I need you to design a three-wheel omni robot chassis, the kind that drives off in any direction without turning first. The buyer is a rental firm that lends class sets to schools and weekend workshops. They bring their own battery and controller, so we sell only the rolling base, about 2,000 a year. It's a mid-priced product: they buy by the dozen, but a unit that comes back broken costs them more than a slightly dearer part would.

It carries 4 kg on top, kept near the middle, on flat indoor floors. Supply is 9 V, about 32 W with all three drives working hard. I want 0.29 N m at each wheel under load, and at least 0.25 m/s while giving it. It should turn on the spot inside a 300 mm circle, stand under 120 mm high, weigh no more than 1.3 kg and keep 5 mm of air under its lowest point. A battery up to 45 mm tall has to sit inside, covered from above. Each wheel needs position feedback, at least 500 counts a turn. Their leads end in six-way JST PH plugs, 2 mm pitch: 1 and 6 motor, 2 ground, 3 and 4 the two feedback channels, 5 the 5 V supply. Some customers also own 37 mm gear motors, so there must be a place to bolt their bracket, which has four M3 holes in a 31 by 24.5 mm rectangle.

Expect rough handling. Kids will hold a wheel still at full power and shove the robot along by hand, and neither should kill a drive. The firm's bench staff must be able to take a wheel off with hex keys and leave the rest together.

**Design reasoning**

## What one wheel has to carry

I allow 1.1 kg for the chassis. With 4 kg on top, each wheel carries 5.1 × 9.81 / 3 = 16.7 N. At a 58 mm wheel, 0.29 N m gives 0.29 / 0.029 = 10 N at the rim. In the least favourable direction one wheel does two thirds of the work, so the chassis can still push with 15 N.

Ground clearance sets the wheel size. Below the axle come 13.8 mm of encoder cap, 2.7 mm of air, a 2 mm belly plate, 4 mm of projecting stud and the 5 mm of air asked for, 27.5 mm in all. An axle height of 29 mm covers that.

## Rolling sideways without a bump

Each wheel has two rows of five barrel rollers, the rows 36 degrees apart. A roller's crown covers about 34 degrees of the rim and its rounded edges the rest, so the handover between rows costs about a hundredth of a millimetre. A single row would be narrower, but at each gap the wheel would drop 1 mm onto a nylon arm, since the arms end at 28 mm radius.

The rollers are nylon cores with a soft TPE tread, running on 2 mm hardened pins. The pins lie half in the wheel body and half in a screwed cover, so a worn roller can be replaced. Bodies, covers, cores and treads are moulded: 60,000 cores a year easily carry a tool.

## Three decks, only one of them steel

The three gear motors lie radially under a main plate, each on a bent 2.5 mm steel bracket. A belly plate closes the underside, and a top plate stands 50 mm above the main plate on brass standoffs, which makes the battery bay. The plate corners are cut off 96.1 mm from the centre, because the wheels rise past the main plate. That leaves 5.4 mm to the wheels' inner faces.

The main plate takes the wheels' bending moments. Its weakest section runs straight across the middle, where two slots and the centre hole lie in line and leave 48 mm of width. The rear wheel bends it upward, and two standoffs press back with 26 N of the payload, 31 mm out: (16.7 × 121 − 26 × 31) / (48 × 2² / 6) = 38 MPa. Doubled for the holes' edges that is 76 MPa, and even aluminium 5052 bears about 115 MPa in fatigue, so stiffness decides. I estimate 0.5 mm of sag in steel and 1.6 mm in aluminium. From √(g / sag) / 2π the chassis then bounces at 22 Hz or 12.5 Hz. The roller rows alternate five times a turn, at 150 rpm also 12.5 Hz, so aluminium would resonate at full speed.

The other two decks carry no wheel moments and are 2 mm aluminium, 99 g each. With the 4 kg on its middle, the top one sees 13.1 × 53.7 / (66 × 2² / 6) = 16 MPa. In steel they would add about 0.38 kg and break the mass limit. Both are the same part, with slots and holes for controller boards. All three plates carry the 37 mm motor's bracket pattern. On the main plate two slots end 2 mm sooner than the others like them, which leaves 3.8 mm of steel between them and the pattern's inner holes instead of 1.8 mm. The least steel beside these holes is 2.6 mm, at the curved corner slots. All plates are laser-cut and powder coated, which suits 2,000 sets and needs no die. The 6,000 identical brackets do justify a progressive die.

## From 11,300 to 150 rpm inside 25 mm

A size 370 brushed motor runs at 11,300 rpm on 9 V. The gearbox has six steps of 20:11 and one of 23:11, together 75.5:1, which gives 150 rpm free. A worm would do it in one step, but its wheel could not be turned by pushing the robot. Three larger spur steps would need wheels of about 46 teeth, and at module 0.4 these would reach 21 mm from the axis in a case of 12.5 mm radius.

Six cluster gears therefore run alternately on two fixed pins. Their 11-tooth pinions have a 25 degree pressure angle and a positive profile shift, which avoids undercut. The wheels widen with the torque: the last three, 1.3, 2.3 and 4.2 mm wide, each carry about 15 N per millimetre at 0.29 N m.

The motor must give 0.29 / 75.5 = 3.8 mN m, or about 7 mN m if the seven meshes pass 56 percent. Stall torque at the wheel is put at 0.93 N m, so the speed at rated torque is 150 × (1 − 0.29 / 0.93) = 103 rpm, or 0.31 m/s at the rim. On the same line the motor draws at least 4.5 × 0.29 / 0.93 = 1.4 A there, not its rated 1.2 A, so its measured curve is needed before release.

The cluster gears are metal injection moulded, because a pinion that ends against its wheel leaves a hob no room to run out. The output gear is hobbed and pressed on the shaft. I estimate that its fit holds 1.5 N m at its loosest.

## A wheel that hangs on a 4 mm shaft

An outer bearing would relieve the shaft but stand in the way of every wheel change, so the wheel overhangs. With the outer roller row on the floor, weight and drive together make 19.5 N, acting 26.5 mm beyond the start of the shaft's flat, the weakest section outside the gearbox: 19.5 × 26.5 / 5.1 mm³ = 101 MPa. Even doubled for the notch, that is under half of the roughly 500 MPa that hardened 42CrMo4 bears in rotating bending.

The two sintered bronze bushes are 11.35 mm apart at their middles. The small tail bush is the critical one. At rated torque it takes 54 N from the wheel and 32 N from the gear, so 86 / (2.5 × 3.5) = 9.8 MPa against 14 allowed.

The bushes must be in line. The case is therefore three zinc die-castings, with the register between front plate and housing cut in the same set-up as each bush's seat.

## Feedback, plugs and a held wheel

A four-pole magnet on the motor's rear shaft passes two Hall latches on a small round board: 8 edges × 75.5 = 604 counts a wheel turn. The board carries the JST PH socket, which looks out sideways through the cap.

A resettable 1.8 A fuse on the board passes a start and is there to cut a stall, which at 4.5 A is 2.5 times what it holds cold. How soon it does so is to be tested. No cable crosses a moving joint. The leads rise through 20 mm holes in the middle of the decks, since the brackets cover most of the curved corner slots.

## Building it and taking it apart

Wheels and gear motors are built as units. The brackets go under the main plate, then the gear motors, the wheels, the standoffs, the belly plate and last the top plate.

Each hub is held by two M2.5 screws, square to each other, one of them on the shaft's flat. They sit just outside the plate edge, where a 2 mm key reaches them. A gear motor needs more work: the wheel and the belly plate come off first.

## Check against the brief

- 4 kg on top: met by calculation; sag and bounce to be tested.
- 0.29 N m at 9 V: within the stall torque, but not shown for unbroken full load, which is to be tested. Warm, a 1.5 A fuse would hold only about 1 A against the motor's rated 1.2 A, and might open after some ten minutes of unbroken full load. The fuse therefore holds 1.8 A cold, so about 1.8 × 1 / 1.5 = 1.2 A warm. That leaves nothing to spare if the warm figure is off, is too little for 1.4 A, and it cuts a stall later than the smaller one, so both unbroken full load and the held wheel must be tested.
- 32 W: not shown; 3 × 9 × 1.2 = 32.4 W at rated current, but 38 W at 1.4 A. The motor's curve decides.
- 0.25 m/s under load: met by calculation, 0.31 m/s.
- 300 mm turning circle: met, 260 mm over the rollers.
- 120 mm height: met, 105.5 mm over the screw heads.
- 1.3 kg: met, about 1.1 kg.
- 5 mm of air: met, 6.5 mm under the studs, 6 mm with the sag.
- 45 mm battery: met, 50 mm between the decks and 47 mm over the bracket screws' heads.
- 500 counts: met, 604. Backlash of about 2.8 degrees at the wheel is coarser than one count, so reversals lose accuracy.
- Plugs and pin order: met, six-way PH sockets at 2 mm: 1 and 6 motor, 2 ground, 3 and 4 channels, 5 supply.
- 37 mm motor bracket: met, all three plates have the hole pattern at each corner. On the top plate such a motor can work a mechanism, but not drive a wheel. For driving, it goes under the main plate in place of the 25 mm motor and its bracket. The 36 mm between the main plate and the belly plate is too low for a 37 mm motor, so the belly plate stays off: on a 58 mm wheel a central shaft then leaves 29 − 37 / 2 = 10.5 mm of air under the motor.
- Held wheel and shoving by hand: to be tested, above all the output gear's press fit, wear in the last mesh and how soon the fuse cuts.
- Wheel off with hex keys: met, two screws.
- Cost: not costed; parts and assembly are still to be priced.

Two weak spots remain. Nothing supports the wheel's outer end, so a hard sideways knock goes into the shaft. What knock bends it must be worked out, and the shaft thickened if rough handling exceeds that. The rollers and gearbox have no seals, so hair and grit will need cleaning out; the firm has yet to be asked whether it will do that.

## The fuse has nothing to spare

Warm, the 1.8 A fuse holds just the motor's rated 1.2 A. Release waits for the motor's curve and the fuse's two tests, unbroken full load and the held wheel. If the curve confirms 1.4 A or the motor overheats at full load, a stronger motor wound for a lower speed must come in, to give 0.29 N m on 1.2 A. If the fuse fails a test, an electronic current limit must replace it.

design.py (build123d, millimetres) builds the pieces and their assembly, and ends with product, the parts list, where each made piece names the folder of its shop programs. Its other words: bodies: what moves as one, the first standing still; joins: how the copies of a body hold; joints: a tree, each at 0 in the pose drawn; couples: gears, screws, belts and cables; rolls: how it runs on the floor; cables: drawn only; order: each copy with the way it comes from, and how far; show: about six seconds of the product at work; along: threaded on before the wire is fixed; carries: the load of its use; yearly: how many are made in a year; spec: the ratings, loads, sizes and flows of such a product; drives: what moves each axis; tools: tool points with their payload; tolerances: datums, sizes and fits that matter, by piece. Part 1 of 2:

FILE: design.py
"""Three-wheel omni robot chassis: three decks, three 25 mm gear motors with encoders, three 58 mm omni wheels."""

import math

from build123d import *


EDGE, SMALL_EDGE = 0.3, 0.2  # lead-in chamfers
RUN_FIT, PRESS_FIT, BUSH_FIT = 0.03, 0.02, 0.015

# ---------------------------------------------------------------- frame
DRIVE_ANGLES = {"left": 210, "right": 330, "rear": 90}
COLUMN_ANGLES = (270, 30, 150)
COLUMN_R = 62
AXLE_Z = 29
AXLE_DROP = 19.5  # axle below the main plate's underside
PLATE_T = 2
LONG_EDGE, SHORT_EDGE, CORNER_R = 145, 43, 4
CENTRE_HOLE = 20
SLOT_W = 4
M3_CLEAR = 3.4
M3_SINK, M3_RIM, M2_SINK, M2_RIM = 5.6, 0.35, 3.8, 0.3  # DIN 965 heads; on the bracket the rim stands proud
BRACKET_HOLE_R, BRACKET_HOLE_STEP, BRACKET_HOLE_SPAN = 82, 14.5, 17
WIDE_HOLE_R, WIDE_HOLE_STEP, WIDE_HOLE_SPAN = 87, 24.5, 31  # for the 37 mm motor's bracket
CABLE_SLOT_R, CABLE_SLOT_W, CABLE_SLOT_ARC = 70.5, 9, 17
MAIN_RAYS = {(0, 45, 135, 180): (20, 59), (225, 315): (20, 57), (90, 270): (21, 54.5)}  # angles: from, to
MAIN_SLOTS = ((20, 31, 56), (20, -31, -56), (50, 7.5, 23), (50, -7.5, -30.5))  # x to each side, y from, y to
DECK_RAY = (16.5, 49.5)
DECK_SLOT_W = 3.5
EDGE_SLOT_R, EDGE_SLOT = 58, (5.5, 51)
BOARD_HOLE_PAIRS = ((60.5, 23), (13.5, 36), (3.5, 42))  # along the left drive, to each side
BOARD_HOLES = ((45, 23), (32.5, -22.5))
BRACKET_T, BRACKET_W, BRACKET_L, BRACKET_BEND, BRACKET_CORNER = 2.5, 28, 28, 1.5, 3
STANDOFF_AF, STUD_L, SHORT_STUD_L = 4.7, 6, 4
UPPER_L, LOWER_L, FOOT_L = 50, 30, 6

MAIN_Z = AXLE_Z + AXLE_DROP
TOP_Z = MAIN_Z + PLATE_T + UPPER_L
BELLY_Z = MAIN_Z - LOWER_L - FOOT_L - PLATE_T
SHORT_EDGE_R = (2 * LONG_EDGE + SHORT_EDGE) / (2 * math.sqrt(3))

# ---------------------------------------------------------------- gearbox: z along the shaft, 0 at the front face
FACE_R = 90  # front face from the middle of the chassis
BOX_D = 25
FRONT_L, HOUSING_L, BACK_L = 4.5, 15, 4
SCREW_SPAN = 17  # 25 mm gear motor face: two M3 holes, and two case screws across them
BOSS_D, BOSS_H, BOSS_CLEAR = 7, 2.5, 7.2
SHAFT_D, SHAFT_L, SHAFT_FLAT, FLAT_L, SHAFT_LEAD = 4, 14.5, 3.5, 10, 0.7
CAST_DRAFT, CORE_DRAFT, BORE_DRAFT = 1, 2, 0.6
OUTER_DRAFT = 0.5  # the case tapers from its seams
FRONT_FLOOR, CAST_FILLET = 3.4, 0.3
CASE_BORE, SPIGOT_H, SPIGOT_WALL, SPIGOT_PLAY = 22.7, 1.5, 1, 0.12  # as cast
REGISTER_D, REGISTER_L, REGISTER_STOCK = 23.2, 2, 0.25  # cut in one set-up with the bushes' seats, so that these are in line
PARTITION_T = 2.5  # seats the tail bush
WINDOW_D, WINDOW_RING_D = 5.7, 6.7  # passes the fifth gear's pinion, whose wheel runs against the ring
THRUST_D, THRUST_H, GEAR_HUB = 3.5, 0.2, 0.15  # bosses and hubs that keep the teeth off the case and off each other
GEAR_ROOM, HEAD_ROOM = 0.3, 0.1  # round the wheels and the sunk heads in the motor plate
CASE_BOSS_D, CASE_BOSS_H = 4.4, 2
M2_CLEAR, M2_CORED, M2_HEAD_CLEAR, M2_HEAD_DEPTH = 2.3, 2.5, 4.5, 1.8
BUSH_FLANGE_D, BUSH_FLANGE_T = 8.6, 0.8
TAIL_D, TAIL_BUSH_D, TAIL_BUSH_L, COLLAR_D = 2.5, 4, 3.5, 4.7
MODULE, PRESSURE_ANGLE, SHIFT, BACKLASH, TOPPING = 0.4, 25, 0.3, 0.02, 0.05
PINION_TEETH, WHEEL_TEETH, OUTPUT_TEETH = 11, 20, 23
GEAR_PIN_D, GEAR_PIN_L, PIN_KNURL_L, PIN_SLIP, PIN_CLEAR = 2, 23, 3, 2.05, 2.1
SHORT_FACE, LONG_FACE, WIDE_FACE, OUTPUT_FACE = 1, 1.3, 2.3, 4.2  # the wheels widen with their torque
WHEEL_GAP, STACK_PLAY, END_PLAY = 0.5, 0.05, 0.1  # between two wheels, between two gears on a pin, and at an end
GATE_R, GATE_DIMPLE_D, GATE_DEPTH = 2.5, 1.3, 0.25  # the gears' gates lie under their faces
PINION_FACE, PINION_L = 1.5, 3

GEAR_BORE = GEAR_PIN_D + RUN_FIT  # runs on the bought pin; too fine to grind, so it is reamed before its thin case
BACK_Z = -FRONT_L - HOUSING_L
MOTOR_Z = BACK_Z - BACK_L
BUSH_Z = -FRONT_FLOOR - END_PLAY
OUTPUT_Z = BUSH_Z - END_PLAY - OUTPUT_FACE
WIDE_Z = OUTPUT_Z - WHEEL_GAP - WIDE_FACE
PARTITION_Z = WIDE_Z - END_PLAY - THRUST_H
PARTITION_BACK_Z = PARTITION_Z - PARTITION_T
TAIL_BUSH_Z = PARTITION_Z + BUSH_FLANGE_T
LONG_Z = PARTITION_BACK_Z - THRUST_H - STACK_PLAY - LONG_FACE
GEAR_STEP = SHORT_FACE + WHEEL_GAP
GEAR_Z = [LONG_Z - k * GEAR_STEP for k in (4, 3, 2, 1, 0)] + [WIDE_Z]
BACK_FLOOR_Z = GEAR_Z[0] - STACK_PLAY - THRUST_H
MOTOR_SCREW_Z = BACK_FLOOR_Z - HEAD_ROOM
PINION_Z = GEAR_Z[0] + SHORT_FACE + END_PLAY - PINION_FACE
SHORT_GEAR = SHORT_FACE, 2 * GEAR_STEP - STACK_PLAY, GEAR_HUB  # wheel's face, whole length, hub
LONG_GEAR = LONG_FACE, WIDE_Z + WIDE_FACE - LONG_Z, 0
WIDE_GEAR = WIDE_FACE, -FRONT_FLOOR - END_PLAY - WIDE_Z, GEAR_HUB
OUTPUT_BUSH = SHAFT_D, BOSS_D, BOSS_H - BUSH_Z, BUSH_FLANGE_D  # bore, seat, length, flange
TAIL_BUSH = TAIL_D, TAIL_BUSH_D, TAIL_BUSH_L, COLLAR_D
CENTRES = MODULE * (PINION_TEETH + WHEEL_TEETH) / 2
LAST_CENTRES = MODULE * (PINION_TEETH + OUTPUT_TEETH) / 2
PIN_ANGLE = math.degrees(math.acos(LAST_CENTRES / (2 * CENTRES))) / 2
RATIO = (WHEEL_TEETH / PINION_TEETH) ** 6 * OUTPUT_TEETH / PINION_TEETH

# ---------------------------------------------------------------- size 370 motor and encoder: z = 0 at the can's front
MOTOR_RPM = 11300  # free at 9 V, for 150 rpm at the wheel
CAN_D, CAN_L, CAN_WALL = 24.4, 30.8, 0.8
LANCE_Z, LANCE_L, LANCE_W, LANCE_DEPTH, LANCE_ANGLES = -2, 3, 1.4, 0.4, (-35, -85, 95, 145)  # stops for the magnets
SKIRT_L, SKIRT_LINE, KEY_W = 3, 0.15, 2.5  # the can's rear band, and the notch that keys the end cap
MOTOR_BOSS_D, MOTOR_BOSS_H, MOTOR_SHAFT_D = 6, 1.8, 2
END_CAP_T = 2
FERRITE_T, FERRITE_L, FERRITE_ARC = 3, 17, 130
STACK_D, STACK_Z, STACK_L = 16, -6.5, 14
COMMUTATOR_D, COMMUTATOR_L = 4.5, 4.5
TAB_SPAN, TAB_W, TAB_T, TAB_L, TAB_PLAY = 18.3, 2, 0.4, 4.8, 0.4
BOARD_D, BOARD_LOBE_D, BOARD_T, BOARD_GAP, BOARD_HOLE, BOARD_CORNER = 23, 25.4, 1.6, 2.2, 3, 0.6
SOCKET_W, SOCKET_DEEP, SOCKET_H, SOCKET_MOUTH = 13.9, 7.6, 4.8, 13.5  # JST PH S6B, side entry
SOCKET_PITCH, SOCKET_PIN_BACK, SOCKET_DRILL = 2, 6.25, 0.75
DISC_D, DISC_T, DISC_GAP = 10, 3, 2
CAP_D, CAP_L, CAP_WALL, CAP_GRIP, CAP_STEP, CAP_FILLET = 26.6, 15.5, 1.6, 1.5, 0.4, 1.5
CAP_RIM_D, CAP_RIM_L = 27.6, 2.5
CAP_PLAY, RIB_R, RIB_SQUEEZE, RIB_ANGLES = 0.15, 0.6, 0.3, (60, 120, 180, 240, 300)  # crush ribs that grip the can
CAP_NOTCH_W, CAP_WINDOW_W, WINDOW_ROOM, SHUT_DRAFT = 18, 14.6, 0.4, 3
SOCKET_SIDE = {"left": 0, "right": 180, "rear": 180}

TAB_SLOT = (TAB_W + TAB_PLAY, TAB_T + TAB_PLAY)
BOARD_Z = -CAN_L - BOARD_GAP
DISC_Z = BOARD_Z - BOARD_T - DISC_GAP - DISC_T

# ---------------------------------------------------------------- omni wheel: z along the axle, 0 between the rows
WHEEL_R = 114.5  # wheel's middle from the middle of the chassis
WHEEL_D, WHEEL_W, ROLLERS = 58, 26, 5
ROW_Z = 6.5
ROLLER_D, ROLLER_L, TREAD_L, TREAD_EDGE = 13, 19, 18.2, 1
CORE_D, CORE_END_D, CORE_BORE, CORE_LAND = 7, 6.2, 2.15, 8
ROLLER_PIN_D, ROLLER_PIN_L, PIN_PLAY, PIN_END_PLAY = 2, 24, 0.04, 0.4
ROLLER_ROOM, WINDOW_W, WINDOW_CORNER = 0.7, 19.8, 1.5
ARM_R, ARM_SHOULDER, FACE_FLAT_R, WEB_R = 28, (24, 4.7), 11, 19
COVER_SCREW_R, COVER_SEAT, NUT_SEAT = 23, 3, 2.5
NUT_AF = 3.8  # 0.2 under an M2 nut, which is pressed in before the rollers cover it
WHEEL_BORE, HUB_FLATS, BORE_PLAY = 12, 10, 0.1
RECESS_D, RECESS_DEPTH = 13.8, 1
DIMPLE_R, DIMPLE_W, DIMPLE_ARC, DIMPLE_DEPTH = 9.5, 2.2, 36, 0.4
MOULD_DRAFT, MOULD_FILLET, POCKET_CORNER = 1, 0.5, 0.7
COVER_BORE, COVER_CHAMFER = 12.2, 0.7  # the chamfer clears the body's gate
POCKET = ((8.4, 1.4), (7.2, 4.3), (11.4, 7.4), (14.8, 3.7), (19.2, 0.8)), 3.6  # half outline and depth of an arm's coring
DEEP_POCKET = ((8.7, 1.4), (7.6, 4.2), (11.3, 6.9), (13.5, 4.4)), 5.4
HUB_D, HUB_L = 13.5, 8.5
WHEEL_SQUEEZE = 0.2  # the axial screw draws the nylon together by this, then clamps metal on metal
HUB_FLAT_Z, HUB_THREAD_L, HUB_CORE_L, M4_CORE = -7, 12, 13.5, 3.3
REAM_STOCK, REAM_SHORT, DRILL_POINT = 0.2, 0.5, 118  # the drilled hole under a reamed one
LOCK_D, LOCK_L, LOCK_Z, LOCK_ANGLES = 2.5, 8, -16, (0, -90)
COUNTER_L, COUNTER_BORE, COUNTER_DEPTH, M4_CLEAR = 5.5, 10, 3.4, 4.5
WHEEL_TURN = {"left": 88, "right": 50, "rear": 47}

ROLLER_R = (WHEEL_D - ROLLER_D) / 2
COVER_T = WHEEL_W / 2 - ROW_Z
SEAT_Z = WHEEL_W / 2 - RECESS_DEPTH
HUB_START_Z = -SEAT_Z - HUB_L
HUB_END_Z = WHEEL_W / 2 - COUNTER_L - WHEEL_SQUEEZE
HUB_FLAT_L = HUB_END_Z - HUB_FLAT_Z
HUB_BORE_L = FACE_R + SHAFT_L - WHEEL_R - HUB_START_Z  # the shaft's end stops on the bore's floor
ARM_START = 180 / ROLLERS

UP = (Align.CENTER, Align.CENTER, Align.MIN)
DOWN = (Align.CENTER, Align.CENTER, Align.MAX)


def polar(r, degrees):
    return r * math.cos(math.radians(degrees)), r * math.sin(math.radians(degrees))


def slope(degrees):
    return math.tan(math.radians(degrees))


PIN_A, PIN_B = polar(CENTRES, -PIN_ANGLE), polar(LAST_CENTRES, PIN_ANGLE)
GEAR_AT = [PIN_A, PIN_B] * 3
MOUNT_AT = [(-SCREW_SPAN / 2, 0), (SCREW_SPAN / 2, 0)]
CASE_AT = [(0, -SCREW_SPAN / 2), (0, SCREW_SPAN / 2)]
TAB_AT = [(0, -TAB_SPAN / 2), (0, TAB_SPAN / 2)]
SOCKET_PINS = [(SOCKET_MOUTH - SOCKET_PIN_BACK, (k - 2.5) * SOCKET_PITCH) for k in range(6)]


def drafted(d, z0, z1, angle, at=((0, 0),), mode=Mode.ADD):
    """Round bosses or cored holes, d across at z0, that narrow by the draft angle toward z1."""
    high = abs(z1 - z0)
    with Locations(*[Pos(*xy, z0) * Rot(0 if z1 > z0 else 180, 0, 0) for xy in at]):
        Cone(d / 2, d / 2 - high * slope(angle), high, align=UP, mode=mode)


def turned(points):
    """A body of revolution about z through (radius, z) corners."""
    with BuildPart() as body:
        with BuildSketch(Plane.XZ):
            Polygon(*points, align=None)
        revolve(axis=Axis.Z)
    return body.part


# ================================================================ frame
def corner_holes(r, span, angles=DRIVE_ANGLES.values()):
    return [Rot(0, 0, a) * Pos(r, side * span / 2) for a in angles for side in (-1, 1)]


def plate_blank():
    """The truncated triangle with the holes that all three decks share."""
    with BuildSketch() as blank:
        Polygon(*[(p.position.X, p.position.Y) for p in corner_holes(SHORT_EDGE_R, SHORT_EDGE, sorted(DRIVE_ANGLES.values()))], align=None)
        fillet(blank.vertices(), CORNER_R)
        Circle(CENTRE_HOLE / 2, mode=Mode.SUBTRACT)
        with Locations(*[polar(COLUMN_R, a) for a in COLUMN_ANGLES], *corner_holes(BRACKET_HOLE_R, BRACKET_HOLE_SPAN), *corner_holes(WIDE_HOLE_R, WIDE_HOLE_SPAN), *corner_holes(WIDE_HOLE_R - WIDE_HOLE_STEP, WIDE_HOLE_SPAN)):
            Circle(M3_CLEAR / 2, mode=Mode.SUBTRACT)
    return blank.sketch


def make_main_plate():
    blank = plate_blank()
    with BuildPart() as plate:
        with BuildSketch():
            add(blank)
            for angles, (start, end) in MAIN_RAYS.items():
                with Locations(*[Rot(0, 0, a) * Pos((start + end) / 2, 0) for a in angles]):
                    SlotCenterToCenter(end - start, SLOT_W, mode=Mode.SUBTRACT)
            for x, start, end in MAIN_SLOTS:
                with Locations((-x, (start + end) / 2), (x, (start + end) / 2)):
                    SlotCenterToCenter(abs(end - start), SLOT_W, rotation=90, mode=Mode.SUBTRACT)
            for a in DRIVE_ANGLES.values():
                with BuildLine(mode=Mode.PRIVATE):
                    way = CenterArc((0, 0), CABLE_SLOT_R, a - CABLE_SLOT_ARC / 2, CABLE_SLOT_ARC)
                SlotArc(way, CABLE_SLOT_W, mode=Mode.SUBTRACT)
        extrude(amount=PLATE_T)
    return plate.part


def make_deck_plate():
    blank = plate_blank()
    with BuildPart() as plate:
        with BuildSketch():
            add(blank)
            with PolarLocations(sum(DECK_RAY) / 2, 6, COLUMN_ANGLES[0]):
                SlotCenterToCenter(DECK_RAY[1] - DECK_RAY[0], DECK_SLOT_W, mode=Mode.SUBTRACT)
            with Locations(*corner_holes(EDGE_SLOT_R, sum(EDGE_SLOT), COLUMN_ANGLES)):
                SlotCenterToCenter(EDGE_SLOT[1] - EDGE_SLOT[0], DECK_SLOT_W, rotation=90, mode=Mode.SUBTRACT)
            with Locations(*corner_holes(BRACKET_HOLE_R - BRACKET_HOLE_STEP, BRACKET_HOLE_SPAN)):
                Circle(M3_CLEAR / 2, mode=Mode.SUBTRACT)
            with Locations(Rot(0, 0, DRIVE_ANGLES["left"])):
                with Locations(*BOARD_HOLES, *[(r, side * t) for r, t in BOARD_HOLE_PAIRS for side in (-1, 1)]):
                    Circle(M3_CLEAR / 2, mode=Mode.SUBTRACT)
        extrude(amount=PLATE_T)
    return plate.part


BRACKET_HOLES = [(side * BRACKET_HOLE_SPAN / 2, BRACKET_HOLE_R - FACE_R - k * BRACKET_HOLE_STEP) for k in (0, 1) for side in (-1, 1)]


def make_bracket():
    """An angle: the motor's leg stands on z = 0 round the axle, and the flange lies under the main plate at +y."""
    under = AXLE_DROP - BRACKET_T
    with BuildPart() as bracket:
        with BuildSketch(Plane.YZ) as section:
            Polygon((0, 0), (under, 0), (under, -BRACKET_L), (AXLE_DROP, -BRACKET_L), (AXLE_DROP, BRACKET_T), (0, BRACKET_T), align=None)
            fillet(section.vertices().sort_by_distance((under, 0, 0))[0], BRACKET_BEND)
            fillet(section.vertices().sort_by_distance((AXLE_DROP, BRACKET_T, 0))[0], BRACKET_BEND + BRACKET_T)
        extrude(amount=BRACKET_W / 2, both=True)
        fillet(bracket.edges().filter_by(Axis.Y).group_by(Axis.Z)[0], BRACKET_CORNER)
        Cylinder(BRACKET_W / 2, BRACKET_T, align=UP)
        with Locations((0, 0, BRACKET_T)):
            Hole(BOSS_CLEAR / 2, BRACKET_T)
            with Locations(*MOUNT_AT):
                CounterSinkHole(M3_CLEAR / 2, M3_SINK / 2, BRACKET_T, 90)
        with BuildSketch(Plane.XZ.offset(-AXLE_DROP)):
            with Locations(*BRACKET_HOLES):
                Circle(M3_CLEAR / 2)
        extrude(amount=BRACKET_T, mode=Mode.SUBTRACT)
    return bracket.part


def standoff_depth(length):
    return min(length - 1.5, 7.5)


def make_standoff(length, stud):
    """Male-female M3 standoff, the stud pointing down from z = 0."""
    with BuildPart() as standoff:
        Cylinder(0.59 * STANDOFF_AF, length, align=UP)
        chamfer(standoff.edges().filter_by(GeomType.CIRCLE), 0.5)
        with BuildSketch():
            RegularPolygon(STANDOFF_AF / 2, 6, major_radius=False)
        extrude(amount=length, mode=Mode.INTERSECT)
        Cylinder(1.5, stud, align=DOWN)
        chamfer(standoff.edges().group_by(Axis.Z)[0], EDGE)
        with Locations((0, 0, length)):
            Hole(1.5, standoff_depth(length))
    return standoff.part


# ================================================================ gearbox
def tip_radius(teeth, shift):
    """The pinions' tips are cut back, and keep a land of 0.4 module."""
    return MODULE * (teeth / 2 + 1 + shift) - TOPPING * (teeth == PINION_TEETH)


def gear_outline(teeth, shift):
    """Involute teeth with fully rounded roots, one of them on +x."""
    alpha = math.radians(PRESSURE_ANGLE)
    pitch = MODULE * teeth / 2
    base, tip, root = pitch * math.cos(alpha), tip_radius(teeth, shift), pitch - MODULE * (1.25 - shift)
    thick = MODULE * (math.pi / 2 + 2 * shift * math.tan(alpha)) - BACKLASH

    def half(r):
        roll = math.acos(min(base / r, 1))
        return math.degrees(thick / (2 * pitch) + math.tan(alpha) - alpha - math.tan(roll) + roll)

    radii = [base + (tip - base) * (k / 6) ** 2 for k in range(7)]
    with BuildSketch(mode=Mode.PRIVATE) as outline:
        with BuildLine():
            for k in range(teeth):
                a, step = 360 * k / teeth, 360 / teeth
                Spline(*[polar(r, a - half(r)) for r in radii])
                ThreePointArc(polar(tip, a - half(tip)), polar(tip, a), polar(tip, a + half(tip)))
                Spline(*[polar(r, a + half(r)) for r in reversed(radii)])
                ThreePointArc(polar(base, a + half(base)), polar(root, a + step / 2), polar(base, a + step - half(base)))
        make_face()
    return outline.sketch


def tooth_lead(z, size):
    """The ring that chamfers a pinion's teeth where they slide into mesh."""
    tip = tip_radius(PINION_TEETH, SHIFT)
    return turned([(tip - 2 * size, z + size), (tip + size, z - 2 * size), (tip + size, z + size)])


def cluster_gear(face, length, hub, bore=GEAR_BORE):
    """A wheel on z = 0 with its pinion; the hub on the pinion's end takes the thrust."""
    wheel, pinion, lead = gear_outline(WHEEL_TEETH, -SHIFT), gear_outline(PINION_TEETH, SHIFT), tooth_lead(length - hub, SMALL_EDGE)
    with BuildPart() as gear:
        extrude(wheel, amount=face)
        extrude(pinion, amount=length - hub)
        add(lead, mode=Mode.SUBTRACT)
        Cylinder(THRUST_D / 2, length, align=UP)
        with Locations((0, 0, length)):
            CounterSinkHole(bore / 2, GEAR_BORE / 2 + SMALL_EDGE, length, 90)
        drafted(GATE_DIMPLE_D, 0, GATE_DEPTH, 10, [(GATE_R, 0)], Mode.SUBTRACT)
    return gear.part


def make_short_gear():
    return cluster_gear(*SHORT_GEAR)


def make_long_gear():
    return cluster_gear(*LONG_GEAR)


def make_wide_gear():
    return cluster_gear(*WIDE_GEAR)


def pressed_bore(d, length, lead):
    """A bore with its lead-in on z = 0."""
    with Locations(Rot(180, 0, 0)):
        CounterSinkHole(d / 2, d / 2 + lead, length, 90)


def make_output_gear():
    outline = gear_outline(OUTPUT_TEETH, -SHIFT)
    with BuildPart() as gear:
        extrude(outline, amount=OUTPUT_FACE)
        pressed_bore(SHAFT_D, OUTPUT_FACE, SMALL_EDGE)
    return gear.part


def make_motor_pinion():
    """Its hub lengthens the grip on the motor's shaft."""
    outline, lead = gear_outline(PINION_TEETH, SHIFT), tooth_lead(PINION_FACE, EDGE)
    with BuildPart() as pinion:
        extrude(outline, amount=PINION_FACE)
        add(lead, mode=Mode.SUBTRACT)
        Cylinder(THRUST_D / 2, PINION_L, align=UP)
        pressed_bore(MOTOR_SHAFT_D, PINION_L, EDGE)
    return pinion.part


def shaft_profile():
    """Journal, gear seat, collar and tail, from the wheel's end."""
    journal, seat, tail = (SHAFT_D - RUN_FIT) / 2, (SHAFT_D + PRESS_FIT) / 2, (TAIL_D - RUN_FIT) / 2
    collar_z, end_z = TAIL_BUSH_Z + END_PLAY, TAIL_BUSH_Z - TAIL_BUSH_L - EDGE
    return [(journal - SHAFT_LEAD, SHAFT_L), (journal, SHAFT_L - SHAFT_LEAD), (journal, OUTPUT_Z + OUTPUT_FACE), (seat, OUTPUT_Z + OUTPUT_FACE - EDGE), (seat, OUTPUT_Z),
            (COLLAR_D / 2, OUTPUT_Z), (COLLAR_D / 2, collar_z), (tail, collar_z), (tail, end_z + EDGE), (tail - EDGE, end_z)]


def make_output_shaft():
    profile = shaft_profile()
    blank = turned([(0, SHAFT_L), *profile, (0, profile[-1][1])])
    with BuildPart() as shaft:
        add(blank)
        with Locations((SHAFT_FLAT - SHAFT_D / 2, 0, SHAFT_L)):
            Box(SHAFT_D, SHAFT_D, FLAT_L, align=(Align.MIN, Align.CENTER, Align.MAX), mode=Mode.SUBTRACT)
    return shaft.part


def lead_in(d, z, way, at=((0, 0),), size=EDGE):
    """The chamfer on the mouth at z of holes that run toward way (1 or -1)."""
    drafted(d + 2 * size, z, z + way * (size + SMALL_EDGE), 45, at, Mode.SUBTRACT)


def front_plate_casting():
    rim_z, flange_z = -FRONT_L - SPIGOT_H, BUSH_Z + BUSH_FLANGE_T
    with BuildPart() as plate:
        drafted(BOX_D, -FRONT_L, 0, OUTER_DRAFT)
        chamfer(plate.edges().group_by(Axis.Z)[-1], EDGE)
        drafted(REGISTER_D + 2 * REGISTER_STOCK, -FRONT_L, rim_z, CAST_DRAFT)
        drafted(REGISTER_D - 2 * SPIGOT_WALL, rim_z, -FRONT_FLOOR, CORE_DRAFT, mode=Mode.SUBTRACT)
        fillet(plate.edges().filter_by_position(Axis.Z, -FRONT_FLOOR, -FRONT_FLOOR), CAST_FILLET)
        drafted(BUSH_FLANGE_D + 2 * SMALL_EDGE, -FRONT_FLOOR, flange_z, CORE_DRAFT, mode=Mode.SUBTRACT)
        drafted(M2_HEAD_CLEAR, 0, -M2_HEAD_DEPTH, CORE_DRAFT, CASE_AT, Mode.SUBTRACT)
        drafted(M2_CORED, -M2_HEAD_DEPTH, -FRONT_FLOOR, CORE_DRAFT, CASE_AT, Mode.SUBTRACT)
        drafted(BOSS_D - REAM_STOCK, flange_z, 0, CORE_DRAFT, mode=Mode.SUBTRACT)
        lead_in(BOSS_D, flange_z, 1)
        lead_in(3, 0, -1, MOUNT_AT, SMALL_EDGE)
    return plate.part


def make_front_plate():
    casting, spigot, rim_z = front_plate_casting(), (REGISTER_D - RUN_FIT) / 2, -FRONT_L - SPIGOT_H
    stock = turned([(spigot, -FRONT_L), (spigot, rim_z + EDGE), (spigot - EDGE, rim_z), (BOX_D / 2, rim_z), (BOX_D / 2, -FRONT_L)])
    with BuildPart() as plate:
        add(casting)
        add(stock, mode=Mode.SUBTRACT)
        Hole(BOSS_D / 2)
        with Locations(PIN_A, PIN_B):
            Hole(GEAR_PIN_D / 2)
        lead_in(GEAR_PIN_D, -FRONT_FLOOR, 1, [PIN_A, PIN_B])
        with Locations(*MOUNT_AT):
            Hole(1.5)  # M3
    return plate.part


def housing_casting():
    with BuildPart() as housing:
        drafted(BOX_D, -FRONT_L, BACK_Z, OUTER_DRAFT)
        drafted(CASE_BORE, BACK_Z, PARTITION_BACK_Z, BORE_DRAFT, mode=Mode.SUBTRACT)
        rims = housing.edges().filter_by(GeomType.CIRCLE).group_by(Axis.Z)
        chamfer(rims[0] + rims[-1], SMALL_EDGE)
        drafted(CASE_BORE, -FRONT_L, PARTITION_Z, BORE_DRAFT, mode=Mode.SUBTRACT)
        fillet(housing.edges().filter_by(GeomType.CIRCLE).filter_by_position(Axis.Z, PARTITION_BACK_Z - 0.01, PARTITION_Z + 0.01), CAST_FILLET)
        drafted(THRUST_D, PARTITION_Z, PARTITION_Z + THRUST_H, CORE_DRAFT, [PIN_B])
        drafted(WINDOW_RING_D, PARTITION_BACK_Z, PARTITION_BACK_Z - THRUST_H, CORE_DRAFT, [PIN_A])
        drafted(M2_CORED, PARTITION_Z, PARTITION_BACK_Z, CORE_DRAFT, CASE_AT, Mode.SUBTRACT)
        drafted(TAIL_BUSH_D - REAM_STOCK, PARTITION_Z, PARTITION_BACK_Z, CORE_DRAFT, mode=Mode.SUBTRACT)
    return housing.part


def make_gear_housing():
    casting = housing_casting()
    with BuildPart() as housing:
        add(casting)
        with Locations((0, 0, -FRONT_L)):
            Hole(REGISTER_D / 2, REGISTER_L)
        lead_in(REGISTER_D, -FRONT_L, -1, size=SMALL_EDGE)
        Hole(TAIL_BUSH_D / 2)
        lead_in(TAIL_BUSH_D, PARTITION_Z, -1, size=SMALL_EDGE)
        with Locations(PIN_A):
            Hole(WINDOW_D / 2)
        with Locations(PIN_B):
            Hole(PIN_CLEAR / 2)
        lead_in(PIN_CLEAR, PARTITION_Z + THRUST_H, -1, [PIN_B])
    return housing.part


BOSS_TOPS = [(pin, z - STACK_PLAY) for pin, z in zip(GEAR_AT, GEAR_Z[:2])]


def motor_plate_casting():
    """A shallow cup that takes the first gear; the motor's screws lie sunk under it."""
    rim_z, cone_z = BACK_Z + SPIGOT_H, BACK_FLOOR_Z - M2_RIM
    with BuildPart() as plate:
        drafted(BOX_D, BACK_Z, MOTOR_Z, OUTER_DRAFT)
        drafted(CASE_BORE - SPIGOT_PLAY, BACK_Z, rim_z, CAST_DRAFT)
        rims = plate.edges().group_by(Axis.Z)
        chamfer(rims[0] + rims[-1], EDGE)
        drafted(CASE_BORE - 2 * SPIGOT_WALL, rim_z, BACK_FLOOR_Z, CORE_DRAFT, mode=Mode.SUBTRACT)
        with Locations((0, 0, BACK_Z)):
            Box(BOX_D, SCREW_SPAN, SPIGOT_H, align=UP, mode=Mode.SUBTRACT)  # the rim stays clear of the gears
        drafted(2 * (tip_radius(WHEEL_TEETH, -SHIFT) + GEAR_ROOM), BACK_Z, BACK_FLOOR_Z, CORE_DRAFT, [PIN_A, PIN_B], Mode.SUBTRACT)
        drafted(CASE_BOSS_D, BACK_FLOOR_Z, BACK_Z + CASE_BOSS_H, CORE_DRAFT, CASE_AT)
        for pin, top in BOSS_TOPS:
            drafted(THRUST_D, BACK_FLOOR_Z, top, CORE_DRAFT, [pin])
        drafted(M2_SINK + 2 * HEAD_ROOM, cone_z, BACK_Z, -CORE_DRAFT, MOUNT_AT, Mode.SUBTRACT)  # the heads' pockets run up through the wall
        drafted(M2_SINK + 2 * HEAD_ROOM, cone_z, cone_z - 1, 45, MOUNT_AT, Mode.SUBTRACT)
        drafted(M2_CORED, cone_z, MOTOR_Z, CORE_DRAFT, MOUNT_AT, Mode.SUBTRACT)
        drafted(MOTOR_BOSS_D - REAM_STOCK, BACK_FLOOR_Z, MOTOR_Z, CORE_DRAFT, mode=Mode.SUBTRACT)
        lead_in(MOTOR_BOSS_D, MOTOR_Z, 1)
    return plate.part


def make_motor_plate():
    casting = motor_plate_casting()
    with BuildPart() as plate:
        add(casting)
        Hole(MOTOR_BOSS_D / 2)
        with Locations(PIN_A, PIN_B):
            Hole(PIN_SLIP / 2)
        for pin, top in BOSS_TOPS:
            lead_in(PIN_SLIP, top, -1, [pin])
        with Locations(*CASE_AT):
            Hole(1)  # M2
        lead_in(2, BACK_Z + CASE_BOSS_H, -1, CASE_AT)
    return plate.part


def flanged_bush(bore, seat, length, flange, edge):
    """Its flange stands on z = 0; the seat is oversize, and the bore is drawn as the press-in mandrel leaves it."""
    with BuildPart() as bush:
        Cylinder((seat + BUSH_FIT) / 2, length, align=UP)
        chamfer(bush.edges().group_by(Axis.Z)[-1], EDGE)
        Cylinder(flange / 2, BUSH_FLANGE_T, align=UP)
        chamfer(bush.edges().group_by(Axis.Z)[0], edge)
        pressed_bore(bore, length, SMALL_EDGE)
    return bush.part


def make_output_bush():
    return flanged_bush(*OUTPUT_BUSH, BUSH_FLANGE_T / 2)


def make_tail_bush():
    return flanged_bush(*TAIL_BUSH, SMALL_EDGE)


# ================================================================ motor and encoder
CAN_BORE = CAN_D - 2 * CAN_WALL
END_CAP_Z = END_CAP_T - CAN_L
COMMUTATOR_Z = END_CAP_Z + 0.5


def make_motor_can():
    line_z = SKIRT_L - CAN_L
    line = turned([(CAN_D / 2 - SKIRT_LINE, line_z), (CAN_D / 2 + SKIRT_LINE, line_z - 2 * SKIRT_LINE), (CAN_D / 2 + SKIRT_LINE, line_z + 2 * SKIRT_LINE)])
    with BuildPart() as can:
        Cylinder(CAN_D / 2, CAN_L, align=DOWN)
        fillet(can.edges().group_by(Axis.Z)[-1], 0.9)
        with Locations((0, 0, -CAN_WALL)):
            Cylinder(CAN_BORE / 2, CAN_L, align=DOWN, mode=Mode.SUBTRACT)
        Cylinder((MOTOR_BOSS_D - RUN_FIT) / 2, MOTOR_BOSS_H, align=UP)  # holds the front bush
        chamfer(can.edges().group_by(Axis.Z)[-1], EDGE)
        Hole((MOTOR_SHAFT_D + RUN_FIT) / 2)
        with Locations(*MOUNT_AT):
            Cylinder(1.7, 3, align=DOWN)  # drawn collars
            Hole(1, 3)  # M2
        add(line, mode=Mode.SUBTRACT)
        for a in LANCE_ANGLES:
            with BuildSketch(Plane(origin=(*polar(CAN_D / 2, a), LANCE_Z), x_dir=(*polar(1, a + 90), 0), z_dir=(*polar(1, a), 0))):
                SlotOverall(LANCE_L, LANCE_W)
            extrude(amount=LANCE_DEPTH, both=True, mode=Mode.SUBTRACT)
        with Locations((0, 0, -CAN_L)):
            Box(CAN_D, KEY_W, END_CAP_T, align=(Align.MIN, Align.CENTER, Align.MIN), mode=Mode.SUBTRACT)
    return can.part


def make_motor_magnet():
    with BuildPart() as magnet:
        with BuildSketch(Plane.XZ):
            with Locations(((CAN_BORE - FERRITE_T) / 2, STACK_Z - STACK_L / 2)):
                Rectangle(FERRITE_T, FERRITE_L)
        revolve(axis=Axis.Z, revolution_arc=FERRITE_ARC)
    return magnet.part


def make_motor_end_cap():
    with BuildPart() as cap:
        with Locations((0, 0, -CAN_L)):
            Box(CAN_D / 2 - SKIRT_LINE, KEY_W, END_CAP_T, align=(Align.MIN, Align.CENTER, Align.MIN))
            Cylinder(CAN_BORE / 2, END_CAP_T, align=UP)
            Cylinder(MOTOR_BOSS_D / 2, BOARD_GAP, align=DOWN)  # holds the rear bush; the board lies on it
            Hole((MOTOR_SHAFT_D + RUN_FIT) / 2)
            with Locations(*TAB_AT):
                Box(TAB_W, TAB_T, END_CAP_T, align=UP, mode=Mode.SUBTRACT)
    return cap.part


def make_motor_brush():
    """Solder tab, leaf and carbon, on +y."""
    carbon_z = COMMUTATOR_Z + COMMUTATOR_L / 2 - 0.5
    with BuildPart() as brush:
        with Locations((*TAB_AT[1], carbon_z + 1)):
            Box(TAB_W, TAB_T, carbon_z + 1 + CAN_L + TAB_L, align=DOWN)
        with Locations((0, TAB_SPAN / 2, carbon_z)):
            Box(TAB_T, (TAB_SPAN - COMMUTATOR_D) / 2 - 1, 2, align=(Align.CENTER, Align.MAX, Align.CENTER))
        with Locations((0, COMMUTATOR_D / 2, carbon_z)):
            Box(TAB_W, 3, 2, align=(Align.CENTER, Align.MIN, Align.CENTER))
    return brush.part


def make_motor_rotor():
    """Shaft and three-pole stack."""
    front = PINION_Z + PINION_L - MOTOR_Z
    with BuildPart() as rotor:
        with Locations((0, 0, front)):
            Cylinder(MOTOR_SHAFT_D / 2, front - DISC_Z + EDGE, align=DOWN)
            Cylinder((MOTOR_SHAFT_D + PRESS_FIT) / 2, PINION_L, align=DOWN)  # straight knurl for the pinion
        rims = rotor.edges().filter_by(GeomType.CIRCLE).sort_by(Axis.Z)
        chamfer([rims[0], rims[-1]], SMALL_EDGE)
        with BuildSketch(Plane.XY.offset(STACK_Z)):
            Circle(STACK_D / 2)
            Circle(STACK_D / 2 - 1.2, mode=Mode.SUBTRACT)
            with PolarLocations(STACK_D / 2, 3, 60):
                Rectangle(4, 2, mode=Mode.SUBTRACT)
            with PolarLocations(STACK_D / 4, 3):
                Rectangle(STACK_D / 2 - 1, 2.4)
            Circle(COMMUTATOR_D / 2)
        extrude(amount=-STACK_L)
        with Locations((0, 0, -CAN_WALL - END_PLAY)):
            Cylinder(1.75, -STACK_Z, align=DOWN)  # thrust sleeve
    return rotor.part


def make_motor_winding():
    """Three coils and the commutator."""
    rotor = make_motor_rotor()
    with BuildPart() as winding:
        with Locations((0, 0, STACK_Z - STACK_L / 2)):
            with PolarLocations(4, 3):
                Box(4, 6, STACK_L + 4)
        fillet(winding.edges().filter_by(lambda e: abs(e.length - 4) < 1e-6), 1.5)
        with Locations((0, 0, COMMUTATOR_Z)):
            Cylinder(COMMUTATOR_D / 2, STACK_Z - STACK_L - COMMUTATOR_Z, align=UP)
        add(rotor, mode=Mode.SUBTRACT)
    return winding.part


def make_encoder_board():
    """The bare board, its parts on top and the socket at +x."""
    with BuildPart() as board:
        with BuildSketch() as outline:
            Circle(BOARD_LOBE_D / 2)
            Rectangle(BOARD_LOBE_D, SOCKET_W, align=(Align.MIN, Align.CENTER), mode=Mode.INTERSECT)
            Circle(BOARD_D / 2)
            fillet(outline.vertices().filter_by(lambda v: v.X > 0 and abs(abs(v.Y) - SOCKET_W / 2) < 1e-6), BOARD_CORNER)
            Circle(BOARD_HOLE / 2, mode=Mode.SUBTRACT)
            with Locations(*TAB_AT):
                SlotOverall(*TAB_SLOT, mode=Mode.SUBTRACT)
            with Locations(*SOCKET_PINS):
                Circle(SOCKET_DRILL / 2, mode=Mode.SUBTRACT)
        extrude(amount=BOARD_T)
    return board.part


def make_socket():
    """JST PH header, six ways, side entry, where it stands on the board."""
    mouth = (Align.MAX, Align.CENTER, Align.MIN)
    with BuildPart() as socket:
        with Locations((SOCKET_MOUTH, 0, BOARD_T)):
            Box(SOCKET_DEEP, SOCKET_W, SOCKET_H, align=mouth)
        with Locations((SOCKET_MOUTH, 0, BOARD_T + 0.6)):
            Box(5, SOCKET_W - 1.2, SOCKET_H - 1.2, align=mouth, mode=Mode.SUBTRACT)
            Box(3, 4 * SOCKET_PITCH + 1, SOCKET_H, align=mouth, mode=Mode.SUBTRACT)  # keys the plug
        with Locations(*[(x, y, BOARD_T) for x, y in SOCKET_PINS]):
            Box(0.5, 0.5, 3.4, align=DOWN)
            with Locations((0, 0, 1.7)):
                Box(4.8, 0.5, 0.5, align=(Align.MIN, Align.CENTER, Align.CENTER))
    return socket.part


def make_magnet_disc():
    with BuildPart() as disc:
        Cylinder(DISC_D / 2, DISC_T, align=UP)
        chamfer(disc.edges().filter_by(GeomType.CIRCLE), EDGE)
        Hole((MOTOR_SHAFT_D - PRESS_FIT) / 2)
    return disc.part


def cap_room():
    """The inside of the cap: a seat round the can, a shoulder, and the room round the board."""
    seat, inner = (CAN_D + CAP_PLAY) / 2, CAN_D / 2 - CAP_STEP
    depth = CAP_L - CAP_WALL
    narrow = inner - (depth - CAP_GRIP) * slope(MOULD_DRAFT)
    with BuildPart(mode=Mode.PRIVATE) as room:
        with BuildSketch(Plane.XZ) as section:
            Polygon((0, 0), (seat + EDGE, 0), (seat, EDGE), (seat - (CAP_GRIP - EDGE) * slope(BORE_DRAFT), CAP_GRIP), (inner, CAP_GRIP), (narrow, depth), (0, depth), align=None)
            fillet(section.vertices().sort_by_distance((narrow, depth, 0))[0], MOULD_FILLET)
        revolve(axis=Axis.Z)
    return room.part


def cap_window():
    """The socket's window, open to the rim."""
    board, top = CAP_GRIP + BOARD_GAP - WINDOW_ROOM, CAP_GRIP + BOARD_GAP + BOARD_T + SOCKET_H + WINDOW_ROOM
    notch, half, lean = CAP_NOTCH_W / 2, CAP_WINDOW_W / 2, slope(SHUT_DRAFT)
    side = [(notch + board * lean, 0), (notch, board), (half + (top - board) * lean, board), (half, top)]
    with BuildPart(mode=Mode.PRIVATE) as window:
        with BuildSketch(Plane.YZ):
            Polygon(*side, *[(-y, z) for y, z in reversed(side)], align=None)
        extrude(amount=CAP_D)
    return window.part


def make_encoder_cap():
    """A cup, its rim on z = 0; five ribs in its seat are crushed on the can."""
    room, window = cap_room(), cap_window()
    ribs = [polar((CAN_D - RIB_SQUEEZE) / 2 + RIB_R, a) for a in RIB_ANGLES]
    with BuildPart() as cap:
        drafted(CAP_D, 0, CAP_L, MOULD_DRAFT)
        fillet(cap.edges().group_by(Axis.Z)[-1], CAP_FILLET)
        drafted(CAP_RIM_D, 0, CAP_RIM_L, MOULD_DRAFT)
        drafted(CAP_RIM_D - 2 * CAP_RIM_L * slope(MOULD_DRAFT), CAP_RIM_L, CAP_RIM_L + 1, 45)
        add([room, window], mode=Mode.SUBTRACT)
        drafted(2 * RIB_R, CAP_GRIP, 2 * SMALL_EDGE, MOULD_DRAFT, ribs)
        drafted(2 * (RIB_R - (CAP_GRIP - 2 * SMALL_EDGE) * slope(MOULD_DRAFT)), 2 * SMALL_EDGE, 0, 45, ribs)  # their lead-in
    return cap.part


# ================================================================ omni wheel
def barrel(x):
    """A roller's radius at x from its middle: its crown lies on the wheel's rim."""
    return math.sqrt((WHEEL_D / 2) ** 2 - x ** 2) - ROLLER_R


def roller_windows(taper):
    """The five openings for a row of rollers, of their named size at z = ROW_Z and narrowing down to z = 0."""
    half, cradle = WINDOW_W / 2, WHEEL_D / 2 + ROLLER_ROOM
    corner = 2 * ROLLER_R - math.sqrt(cradle ** 2 - half ** 2)
    with BuildPart(mode=Mode.PRIVATE) as window:
        with BuildSketch(Plane(origin=(0, 0, ROW_Z), x_dir=(1, 0, 0), z_dir=(0, 0, -1))) as outline:
            with BuildLine():
                ThreePointArc((corner, half), (2 * ROLLER_R - cradle, 0), (corner, -half))
                Polyline((corner, -half), (WHEEL_D, -half), (WHEEL_D, half), (corner, half))
            make_face()
            fillet(outline.vertices().group_by(Axis.X)[0], WINDOW_CORNER)
        extrude(amount=ROW_Z, taper=taper)
    return [window.part.rotate(Axis.Z, 360 * k / ROLLERS) for k in range(ROLLERS)]


def coring(half, depth):
    """Five pockets that rise from z = 0 and even the walls round the hub."""
    with BuildPart(mode=Mode.PRIVATE) as pocket:
        with BuildSketch() as outline:
            Polygon(*[(x, -y) for x, y in half], *reversed(half), align=None)
            fillet(outline.vertices(), POCKET_CORNER)
        extrude(amount=depth)
        draft(pocket.faces().sort_by(Axis.Z)[1:-1], Plane.XY, MOULD_DRAFT)
        fillet(pocket.edges().group_by(Axis.Z)[-1], MOULD_FILLET)
    return [pocket.part.rotate(Axis.Z, ARM_START + 360 * k / ROLLERS) for k in range(ROLLERS)]


def pin_seats(z):
    """The room for a row's five pins, half in the body and half in the cover."""
    with BuildPart(mode=Mode.PRIVATE) as seats:
        with PolarLocations(ROLLER_R, ROLLERS):
            with Locations((0, 0, z)):
                Cylinder((ROLLER_PIN_D + PIN_PLAY) / 2, ROLLER_PIN_L + PIN_END_PLAY, rotation=(90, 0, 0))
    return seats.solids()


def arm_section(plane, flat_r):
    """Half a row in section: flat out to flat_r, then a dome that runs into the arms' round tip."""
    with BuildSketch(plane) as section:
        with BuildLine():
            tip = TangentArc((ARM_R, 0), ARM_SHOULDER, tangent=(-slope(2 * MOULD_DRAFT), 1))
            TangentArc(ARM_SHOULDER, (flat_r, ROW_Z), tangent=tip % 1)
            Polyline((flat_r, ROW_Z), (0, ROW_Z), (0, 0), (ARM_R, 0))
        make_face()
    return section.sketch


def make_wheel_cover():
    """A five-armed lid for one row of rollers, its inner face on z = 0."""
    section, windows, pockets, seats = arm_section(Plane.XZ, FACE_FLAT_R), roller_windows(MOULD_DRAFT), coring(*POCKET), pin_seats(0)
    with BuildPart() as cover:
        revolve(section, Axis.Z)
        add([*windows, *pockets], mode=Mode.SUBTRACT)
        add(seats, mode=Mode.SUBTRACT)
        drafted(COVER_BORE, 0, COVER_T, MOULD_DRAFT, mode=Mode.SUBTRACT)
        drafted(COVER_BORE + 2 * COVER_CHAMFER, 0, 2 * COVER_CHAMFER, 45, mode=Mode.SUBTRACT)
        drafted(RECESS_D, COVER_T, COVER_T - RECESS_DEPTH, MOULD_DRAFT, mode=Mode.SUBTRACT)
        screws = [polar(COVER_SCREW_R, ARM_START + 360 * k / ROLLERS) for k in range(ROLLERS)]
        drafted(M2_HEAD_CLEAR, COVER_T, COVER_SEAT, MOULD_DRAFT, screws, Mode.SUBTRACT)
        with Locations(*screws):
            Hole(M2_CLEAR / 2)
        with BuildSketch(Plane.XY.offset(COVER_T)):
            for k in range(ROLLERS):
                with BuildLine(mode=Mode.PRIVATE):
                    way = CenterArc((0, 0), DIMPLE_R, 360 * k / ROLLERS - DIMPLE_ARC / 2, DIMPLE_ARC)
                trace(way, DIMPLE_W)
        extrude(amount=-DIMPLE_DEPTH, mode=Mode.SUBTRACT)
    return cover.part


def wheel_bore():
    """Half of the bore, with its two driving flats, from the middle to a face."""
    with BuildPart(mode=Mode.PRIVATE) as bore:
        with BuildSketch():
            Circle(WHEEL_BORE / 2)
            Rectangle(HUB_FLATS, WHEEL_D, mode=Mode.INTERSECT)
        extrude(amount=ROW_Z, taper=-OUTER_DRAFT)
    return bore.part

def body_pockets():
    """The coring of one face of the wheel body."""
    face = Pos(0, 0, ROW_Z) * Rot(180, 0, 0)
    return [face * pocket for pocket in coring(*POCKET) + coring(*DEEP_POCKET)]


def make_wheel_body():
    """Two stars back to back, 36 degrees apart; each carries the lower half of a row's pin seats."""
    section = arm_section(Plane(origin=(0, 0, ROW_Z), x_dir=(1, 0, 0), z_dir=(0, 1, 0)), WEB_R)
    windows, pockets, bore, seats = roller_windows(SHUT_DRAFT), body_pockets(), wheel_bore(), pin_seats(ROW_Z)
    with BuildPart() as star:
        revolve(section, Axis.Z)
        add([*windows, *pockets, bore], mode=Mode.SUBTRACT)
        add(seats, mode=Mode.SUBTRACT)
        with BuildSketch():
            with PolarLocations(COVER_SCREW_R, ROLLERS, ARM_START):
                RegularPolygon(NUT_AF / 2, 6, major_radius=False)
        extrude(amount=ROW_Z - NUT_SEAT, mode=Mode.SUBTRACT)
        with PolarLocations(COVER_SCREW_R, ROLLERS, ARM_START):
            Hole(M2_CLEAR / 2)
    with BuildPart() as body:
        add(star.part)
        add(star.part, rotation=(0, 180, 0))
    return body.part


def core_outside():
    return turned([(0, -ROLLER_L / 2), (CORE_END_D / 2, -ROLLER_L / 2), (CORE_D / 2, 0), (CORE_END_D / 2, ROLLER_L / 2), (0, ROLLER_L / 2)])


def make_roller_core():
    """The hard sleeve that runs on the pin; it swells in the middle to hold the tread."""
    outside = core_outside()
    with BuildPart() as core:
        add(outside)
        Hole(CORE_BORE / 2)
        for end in (-1, 1):
            drafted(CORE_BORE + (ROLLER_L - CORE_LAND) * slope(BORE_DRAFT), end * ROLLER_L / 2, end * CORE_LAND / 2, BORE_DRAFT, mode=Mode.SUBTRACT)
    return core.part


def make_roller_tread():
    core, end = core_outside(), TREAD_L / 2
    with BuildPart() as tread:
        with BuildSketch(Plane.XZ) as section:
            with BuildLine():
                ThreePointArc((barrel(end), -end), (barrel(0), 0), (barrel(end), end))
                Polyline((barrel(end), end), (0, end), (0, -end), (barrel(end), -end))
            make_face()
            fillet(section.vertices().group_by(Axis.X)[-1], TREAD_EDGE)
        revolve(axis=Axis.Z)
        add(core, mode=Mode.SUBTRACT)
    return tread.part


def hub_profile():
    """Spigot and collar, from the wheel's end."""
    spigot_r, collar = (WHEEL_BORE - BORE_PLAY) / 2, HUB_D / 2
    return [(spigot_r - 2 * EDGE, HUB_END_Z), (spigot_r, HUB_END_Z - 2 * EDGE), (spigot_r, -SEAT_Z), (collar, -SEAT_Z), (collar, HUB_START_Z + EDGE), (collar - EDGE, HUB_START_Z)]


def make_hub():
    blank = turned([(0, HUB_END_Z), *hub_profile(), (0, HUB_START_Z)])
    with BuildPart() as hub:
        add(blank)
        with Locations((0, 0, HUB_END_Z)):
            with PolarLocations((HUB_FLATS - BORE_PLAY) / 2, 2):
                Box(HUB_D, HUB_D, HUB_FLAT_L, align=(Align.MIN, Align.CENTER, Align.MAX), mode=Mode.SUBTRACT)
            Hole(M4_CORE / 2, HUB_CORE_L)
            Hole(2, HUB_THREAD_L)  # M4
        with Locations((0, 0, HUB_END_Z - HUB_CORE_L)):
            Cone(0, M4_CORE / 2, M4_CORE / 2 / slope(DRILL_POINT / 2), align=DOWN, mode=Mode.SUBTRACT)
        lead_in(4, HUB_END_Z, -1)
        with Locations(Pos(0, 0, HUB_START_Z) * Rot(180, 0, 0)):
            CounterSinkHole(SHAFT_D / 2, SHAFT_D / 2 + EDGE, HUB_BORE_L - REAM_SHORT, 90)  # 4 H7 for the gear motor's shaft
            Hole((SHAFT_D - REAM_STOCK) / 2, HUB_BORE_L)
        with Locations(*[Rot(0, 0, a) * Pos(0, 0, LOCK_Z) * Rot(0, 90, 0) for a in LOCK_ANGLES]):
            Cylinder(LOCK_D / 2, HUB_D, align=UP, mode=Mode.SUBTRACT)  # M2.5
    return hub.part


def counter_profile():
    """Rim and body, from the outer face."""
    body, rim = (WHEEL_BORE - 2 * BORE_PLAY) / 2, HUB_D / 2
    return [(rim - SMALL_EDGE, 0), (rim, -SMALL_EDGE), (rim, -RECESS_DEPTH), (body, -RECESS_DEPTH), (body, EDGE - COUNTER_L), (body - EDGE, -COUNTER_L)]


def make_counter_piece():
    """The cup under the axial screw, its outer face on z = 0."""
    blank = turned([(0, 0), *counter_profile(), (0, -COUNTER_L)])
    with BuildPart() as cup:
        add(blank)
        CounterBoreHole(M4_CLEAR / 2, COUNTER_BORE / 2, COUNTER_DEPTH)
    return cup.part


# ================================================================ standard parts
def shank(d, length):
    with BuildPart(mode=Mode.PRIVATE) as rod:
        Cylinder(d / 2, length, align=DOWN)
        chamfer(rod.edges().group_by(Axis.Z)[0], 0.12 * d)
    return rod.part


def make_cap_screw(d, length):
    """ISO 4762."""
    head, key = {2.5: (4.5, 2), 3: (5.5, 2.5), 4: (7, 3)}[d]
    rod = shank(d, length)
    with BuildPart() as screw:
        Cylinder(head / 2, d, align=UP)
        chamfer(screw.edges().group_by(Axis.Z)[-1], 0.09 * d)
        with BuildSketch(Plane.XY.offset(d)):
            RegularPolygon(key / 2, 6, major_radius=False)
        extrude(amount=-0.55 * d, mode=Mode.SUBTRACT)
        add(rod)
    return screw.part


def cross_recess(head, top, depth):
    with Locations((0, 0, top)):
        for turn in (0, 90):
            Box(0.5 * head, 0.14 * head, depth, rotation=(0, 0, turn), align=DOWN, mode=Mode.SUBTRACT)


def make_pan_screw(length):
    """ISO 7045 M2."""
    head, high, rod = 4, 1.6, shank(2, length)
    with BuildPart() as screw:
        Cylinder(head / 2, high, align=UP)
        fillet(screw.edges().group_by(Axis.Z)[-1], 0.55 * high)
        add(rod)
        cross_recess(head, high, 1)
    return screw.part


def make_countersunk_screw(d, length):
    """DIN 965."""
    head, rim = {2: (M2_SINK, M2_RIM), 3: (M3_SINK, M3_RIM)}[d]
    rod = shank(d, length)
    with BuildPart() as screw:
        Cylinder(head / 2, rim, align=DOWN)
        with Locations((0, 0, -rim)):
            Cone(d / 2, head / 2, (head - d) / 2, align=DOWN)
        add(rod)
        cross_recess(head, 0, 0.2 * head)
    return screw.part


def make_nut(d):
    """ISO 4032."""
    flats, high = {2: (4, 1.6), 3: (5.5, 2.4)}[d]
    with BuildPart() as nut:
        Cylinder(0.58 * flats, high, align=UP)
        chamfer(nut.edges().filter_by(GeomType.CIRCLE), 0.07 * flats)
        with BuildSketch():
            RegularPolygon(flats / 2, 6, major_radius=False)
        extrude(amount=high, mode=Mode.INTERSECT)
        Hole(d / 2)
    return nut.part


def make_lock_nut():
    """ISO 10511 M3."""
    plain = make_nut(3)
    with BuildPart() as nut:
        Cylinder(2.6, 4, align=UP)  # holds the nylon ring
        fillet(nut.edges().group_by(Axis.Z)[-1], 0.4)
        add(plain)
        Hole(1.5)
    return nut.part


def make_roller_pin():
    with BuildPart() as pin:
        Cylinder(ROLLER_PIN_D / 2, ROLLER_PIN_L)
        chamfer(pin.edges().filter_by(GeomType.CIRCLE), EDGE)
    return pin.part


def make_gear_pin():
    """Its straight knurl, at z = 0, is pressed into the front plate."""
    with BuildPart() as pin:
        Cylinder(GEAR_PIN_D / 2, GEAR_PIN_L, align=DOWN)
        Cylinder((GEAR_PIN_D + PRESS_FIT) / 2, PIN_KNURL_L, align=DOWN)
        rims = pin.edges().filter_by(GeomType.CIRCLE).sort_by(Axis.Z)
        chamfer([rims[0], rims[-1]], EDGE)
    return pin.part


# ================================================================ places
def gear_turns():
    """The angle of each cluster gear and of the output gear at which their teeth mesh, from the motor's pinion on."""
    turns, at, turn = [], (0, 0), 0
    for centre, teeth in [*[(c, WHEEL_TEETH) for c in GEAR_AT], ((0, 0), OUTPUT_TEETH)]:
        line = math.degrees(math.atan2(centre[1] - at[1], centre[0] - at[0]))
        at, turn = centre, line + 180 - (180 - PINION_TEETH * (line - turn)) / teeth
        turns.append(turn)
    return turns


SIDES = list(DRIVE_ANGLES)
FLIP = Rot(180, 0, 0)
GEAR_TURN = gear_turns()
DRIVES = [Plane(origin=(*polar(FACE_R, a), AXLE_Z), x_dir=(*polar(1, a + 90), 0), z_dir=(*polar(1, a), 0)).location for a in DRIVE_ANGLES.values()]
BOXES = [drive * Rot(0, 0, SOCKET_SIDE[side]) for drive, side in zip(DRIVES, SIDES)]
MOTORS = [box * Pos(0, 0, MOTOR_Z) for box in BOXES]
BOARDS = [motor * Pos(0, 0, BOARD_Z) * FLIP for motor in MOTORS]
GEARS = [[box * Pos(*GEAR_AT[k], GEAR_Z[k]) * Rot(0, 0, GEAR_TURN[k]) for k in range(6)] for box in BOXES]
SHAFTS = [drive * Rot(0, 0, WHEEL_TURN[side]) for drive, side in zip(DRIVES, SIDES)]
WHEELS = [shaft * Pos(0, 0, WHEEL_R - FACE_R) for shaft in SHAFTS]
ROWS = [wheel * Rot(0, turn, 0) * Pos(0, 0, ROW_Z) for wheel in WHEELS for turn in (0, 180)]
ROLLER_PLACES = [row * Rot(0, 0, 360 * k / ROLLERS) * Pos(ROLLER_R, 0) * Rot(90, 0, 0) for row in ROWS for k in range(ROLLERS)]
ARMS = [row * Rot(0, 0, ARM_START + 360 * k / ROLLERS) * Pos(COVER_SCREW_R, 0) for row in ROWS for k in range(ROLLERS)]
LOCK_TIPS = (SHAFT_FLAT - SHAFT_D / 2, (SHAFT_D - RUN_FIT) / 2)
LOCKS = [wheel * Rot(0, 0, a) * Pos(tip + LOCK_L, 0, LOCK_Z) * Rot(0, 90, 0) for wheel in WHEELS for a, tip in zip(LOCK_ANGLES, LOCK_TIPS)]
COLUMNS = [Rot(0, 0, a) * Pos(COLUMN_R, 0) * Rot(0, 0, 30) for a in COLUMN_ANGLES]
BRACKET_BOLTS = corner_holes(BRACKET_HOLE_R, BRACKET_HOLE_SPAN)

if __name__ == "__main__":
    main_plate, deck_plate, bracket = make_main_plate(), make_deck_plate(), make_bracket()
    upper, lower, foot = make_standoff(UPPER_L, STUD_L), make_standoff(LOWER_L, SHORT_STUD_L), make_standoff(FOOT_L, STUD_L)
    frame_screw, frame_nut, mount_screw = make_cap_screw(3, 8), make_nut(3), make_countersunk_screw(3, 6)
    bracket_screw, bracket_nut = make_cap_screw(3, 10), make_lock_nut()
    front_plate, housing, motor_plate = make_front_plate(), make_gear_housing(), make_motor_plate()
    output_bush, tail_bush, gear_pin = make_output_bush(), make_tail_bush(), make_gear_pin()
    short_gear, long_gear, wide_gear = make_short_gear(), make_long_gear(), make_wide_gear()
    output_gear, pinion, shaft = make_output_gear(), make_motor_pinion(), make_output_shaft()
    case_screw, motor_screw = make_pan_screw(20), make_countersunk_screw(2, 5)
    can, magnet, end_cap, brush = make_motor_can(), make_motor_magnet(), make_motor_end_cap(), make_motor_brush()
    rotor, winding = make_motor_rotor(), make_motor_winding()
    board, socket, disc, cap = make_encoder_board(), make_socket(), make_magnet_disc(), make_encoder_cap()
    body, cover, core, tread = make_wheel_body(), make_wheel_cover(), make_roller_core(), make_roller_tread()
    roller_pin, cover_screw, cover_nut = make_roller_pin(), make_pan_screw(8), make_nut(2)
    hub, counter, axial_screw, lock_screw = make_hub(), make_counter_piece(), make_cap_screw(4, 12), make_cap_screw(LOCK_D, LOCK_L)
    assembly = Compound(children=[
        Pos(0, 0, MAIN_Z) * main_plate,  # Main plate-1
        Pos(0, 0, TOP_Z) * deck_plate,  # Deck plate-1
        Pos(0, 0, BELLY_Z) * deck_plate,  # Deck plate-2
        *[at * bracket for at in DRIVES],  # Motor bracket
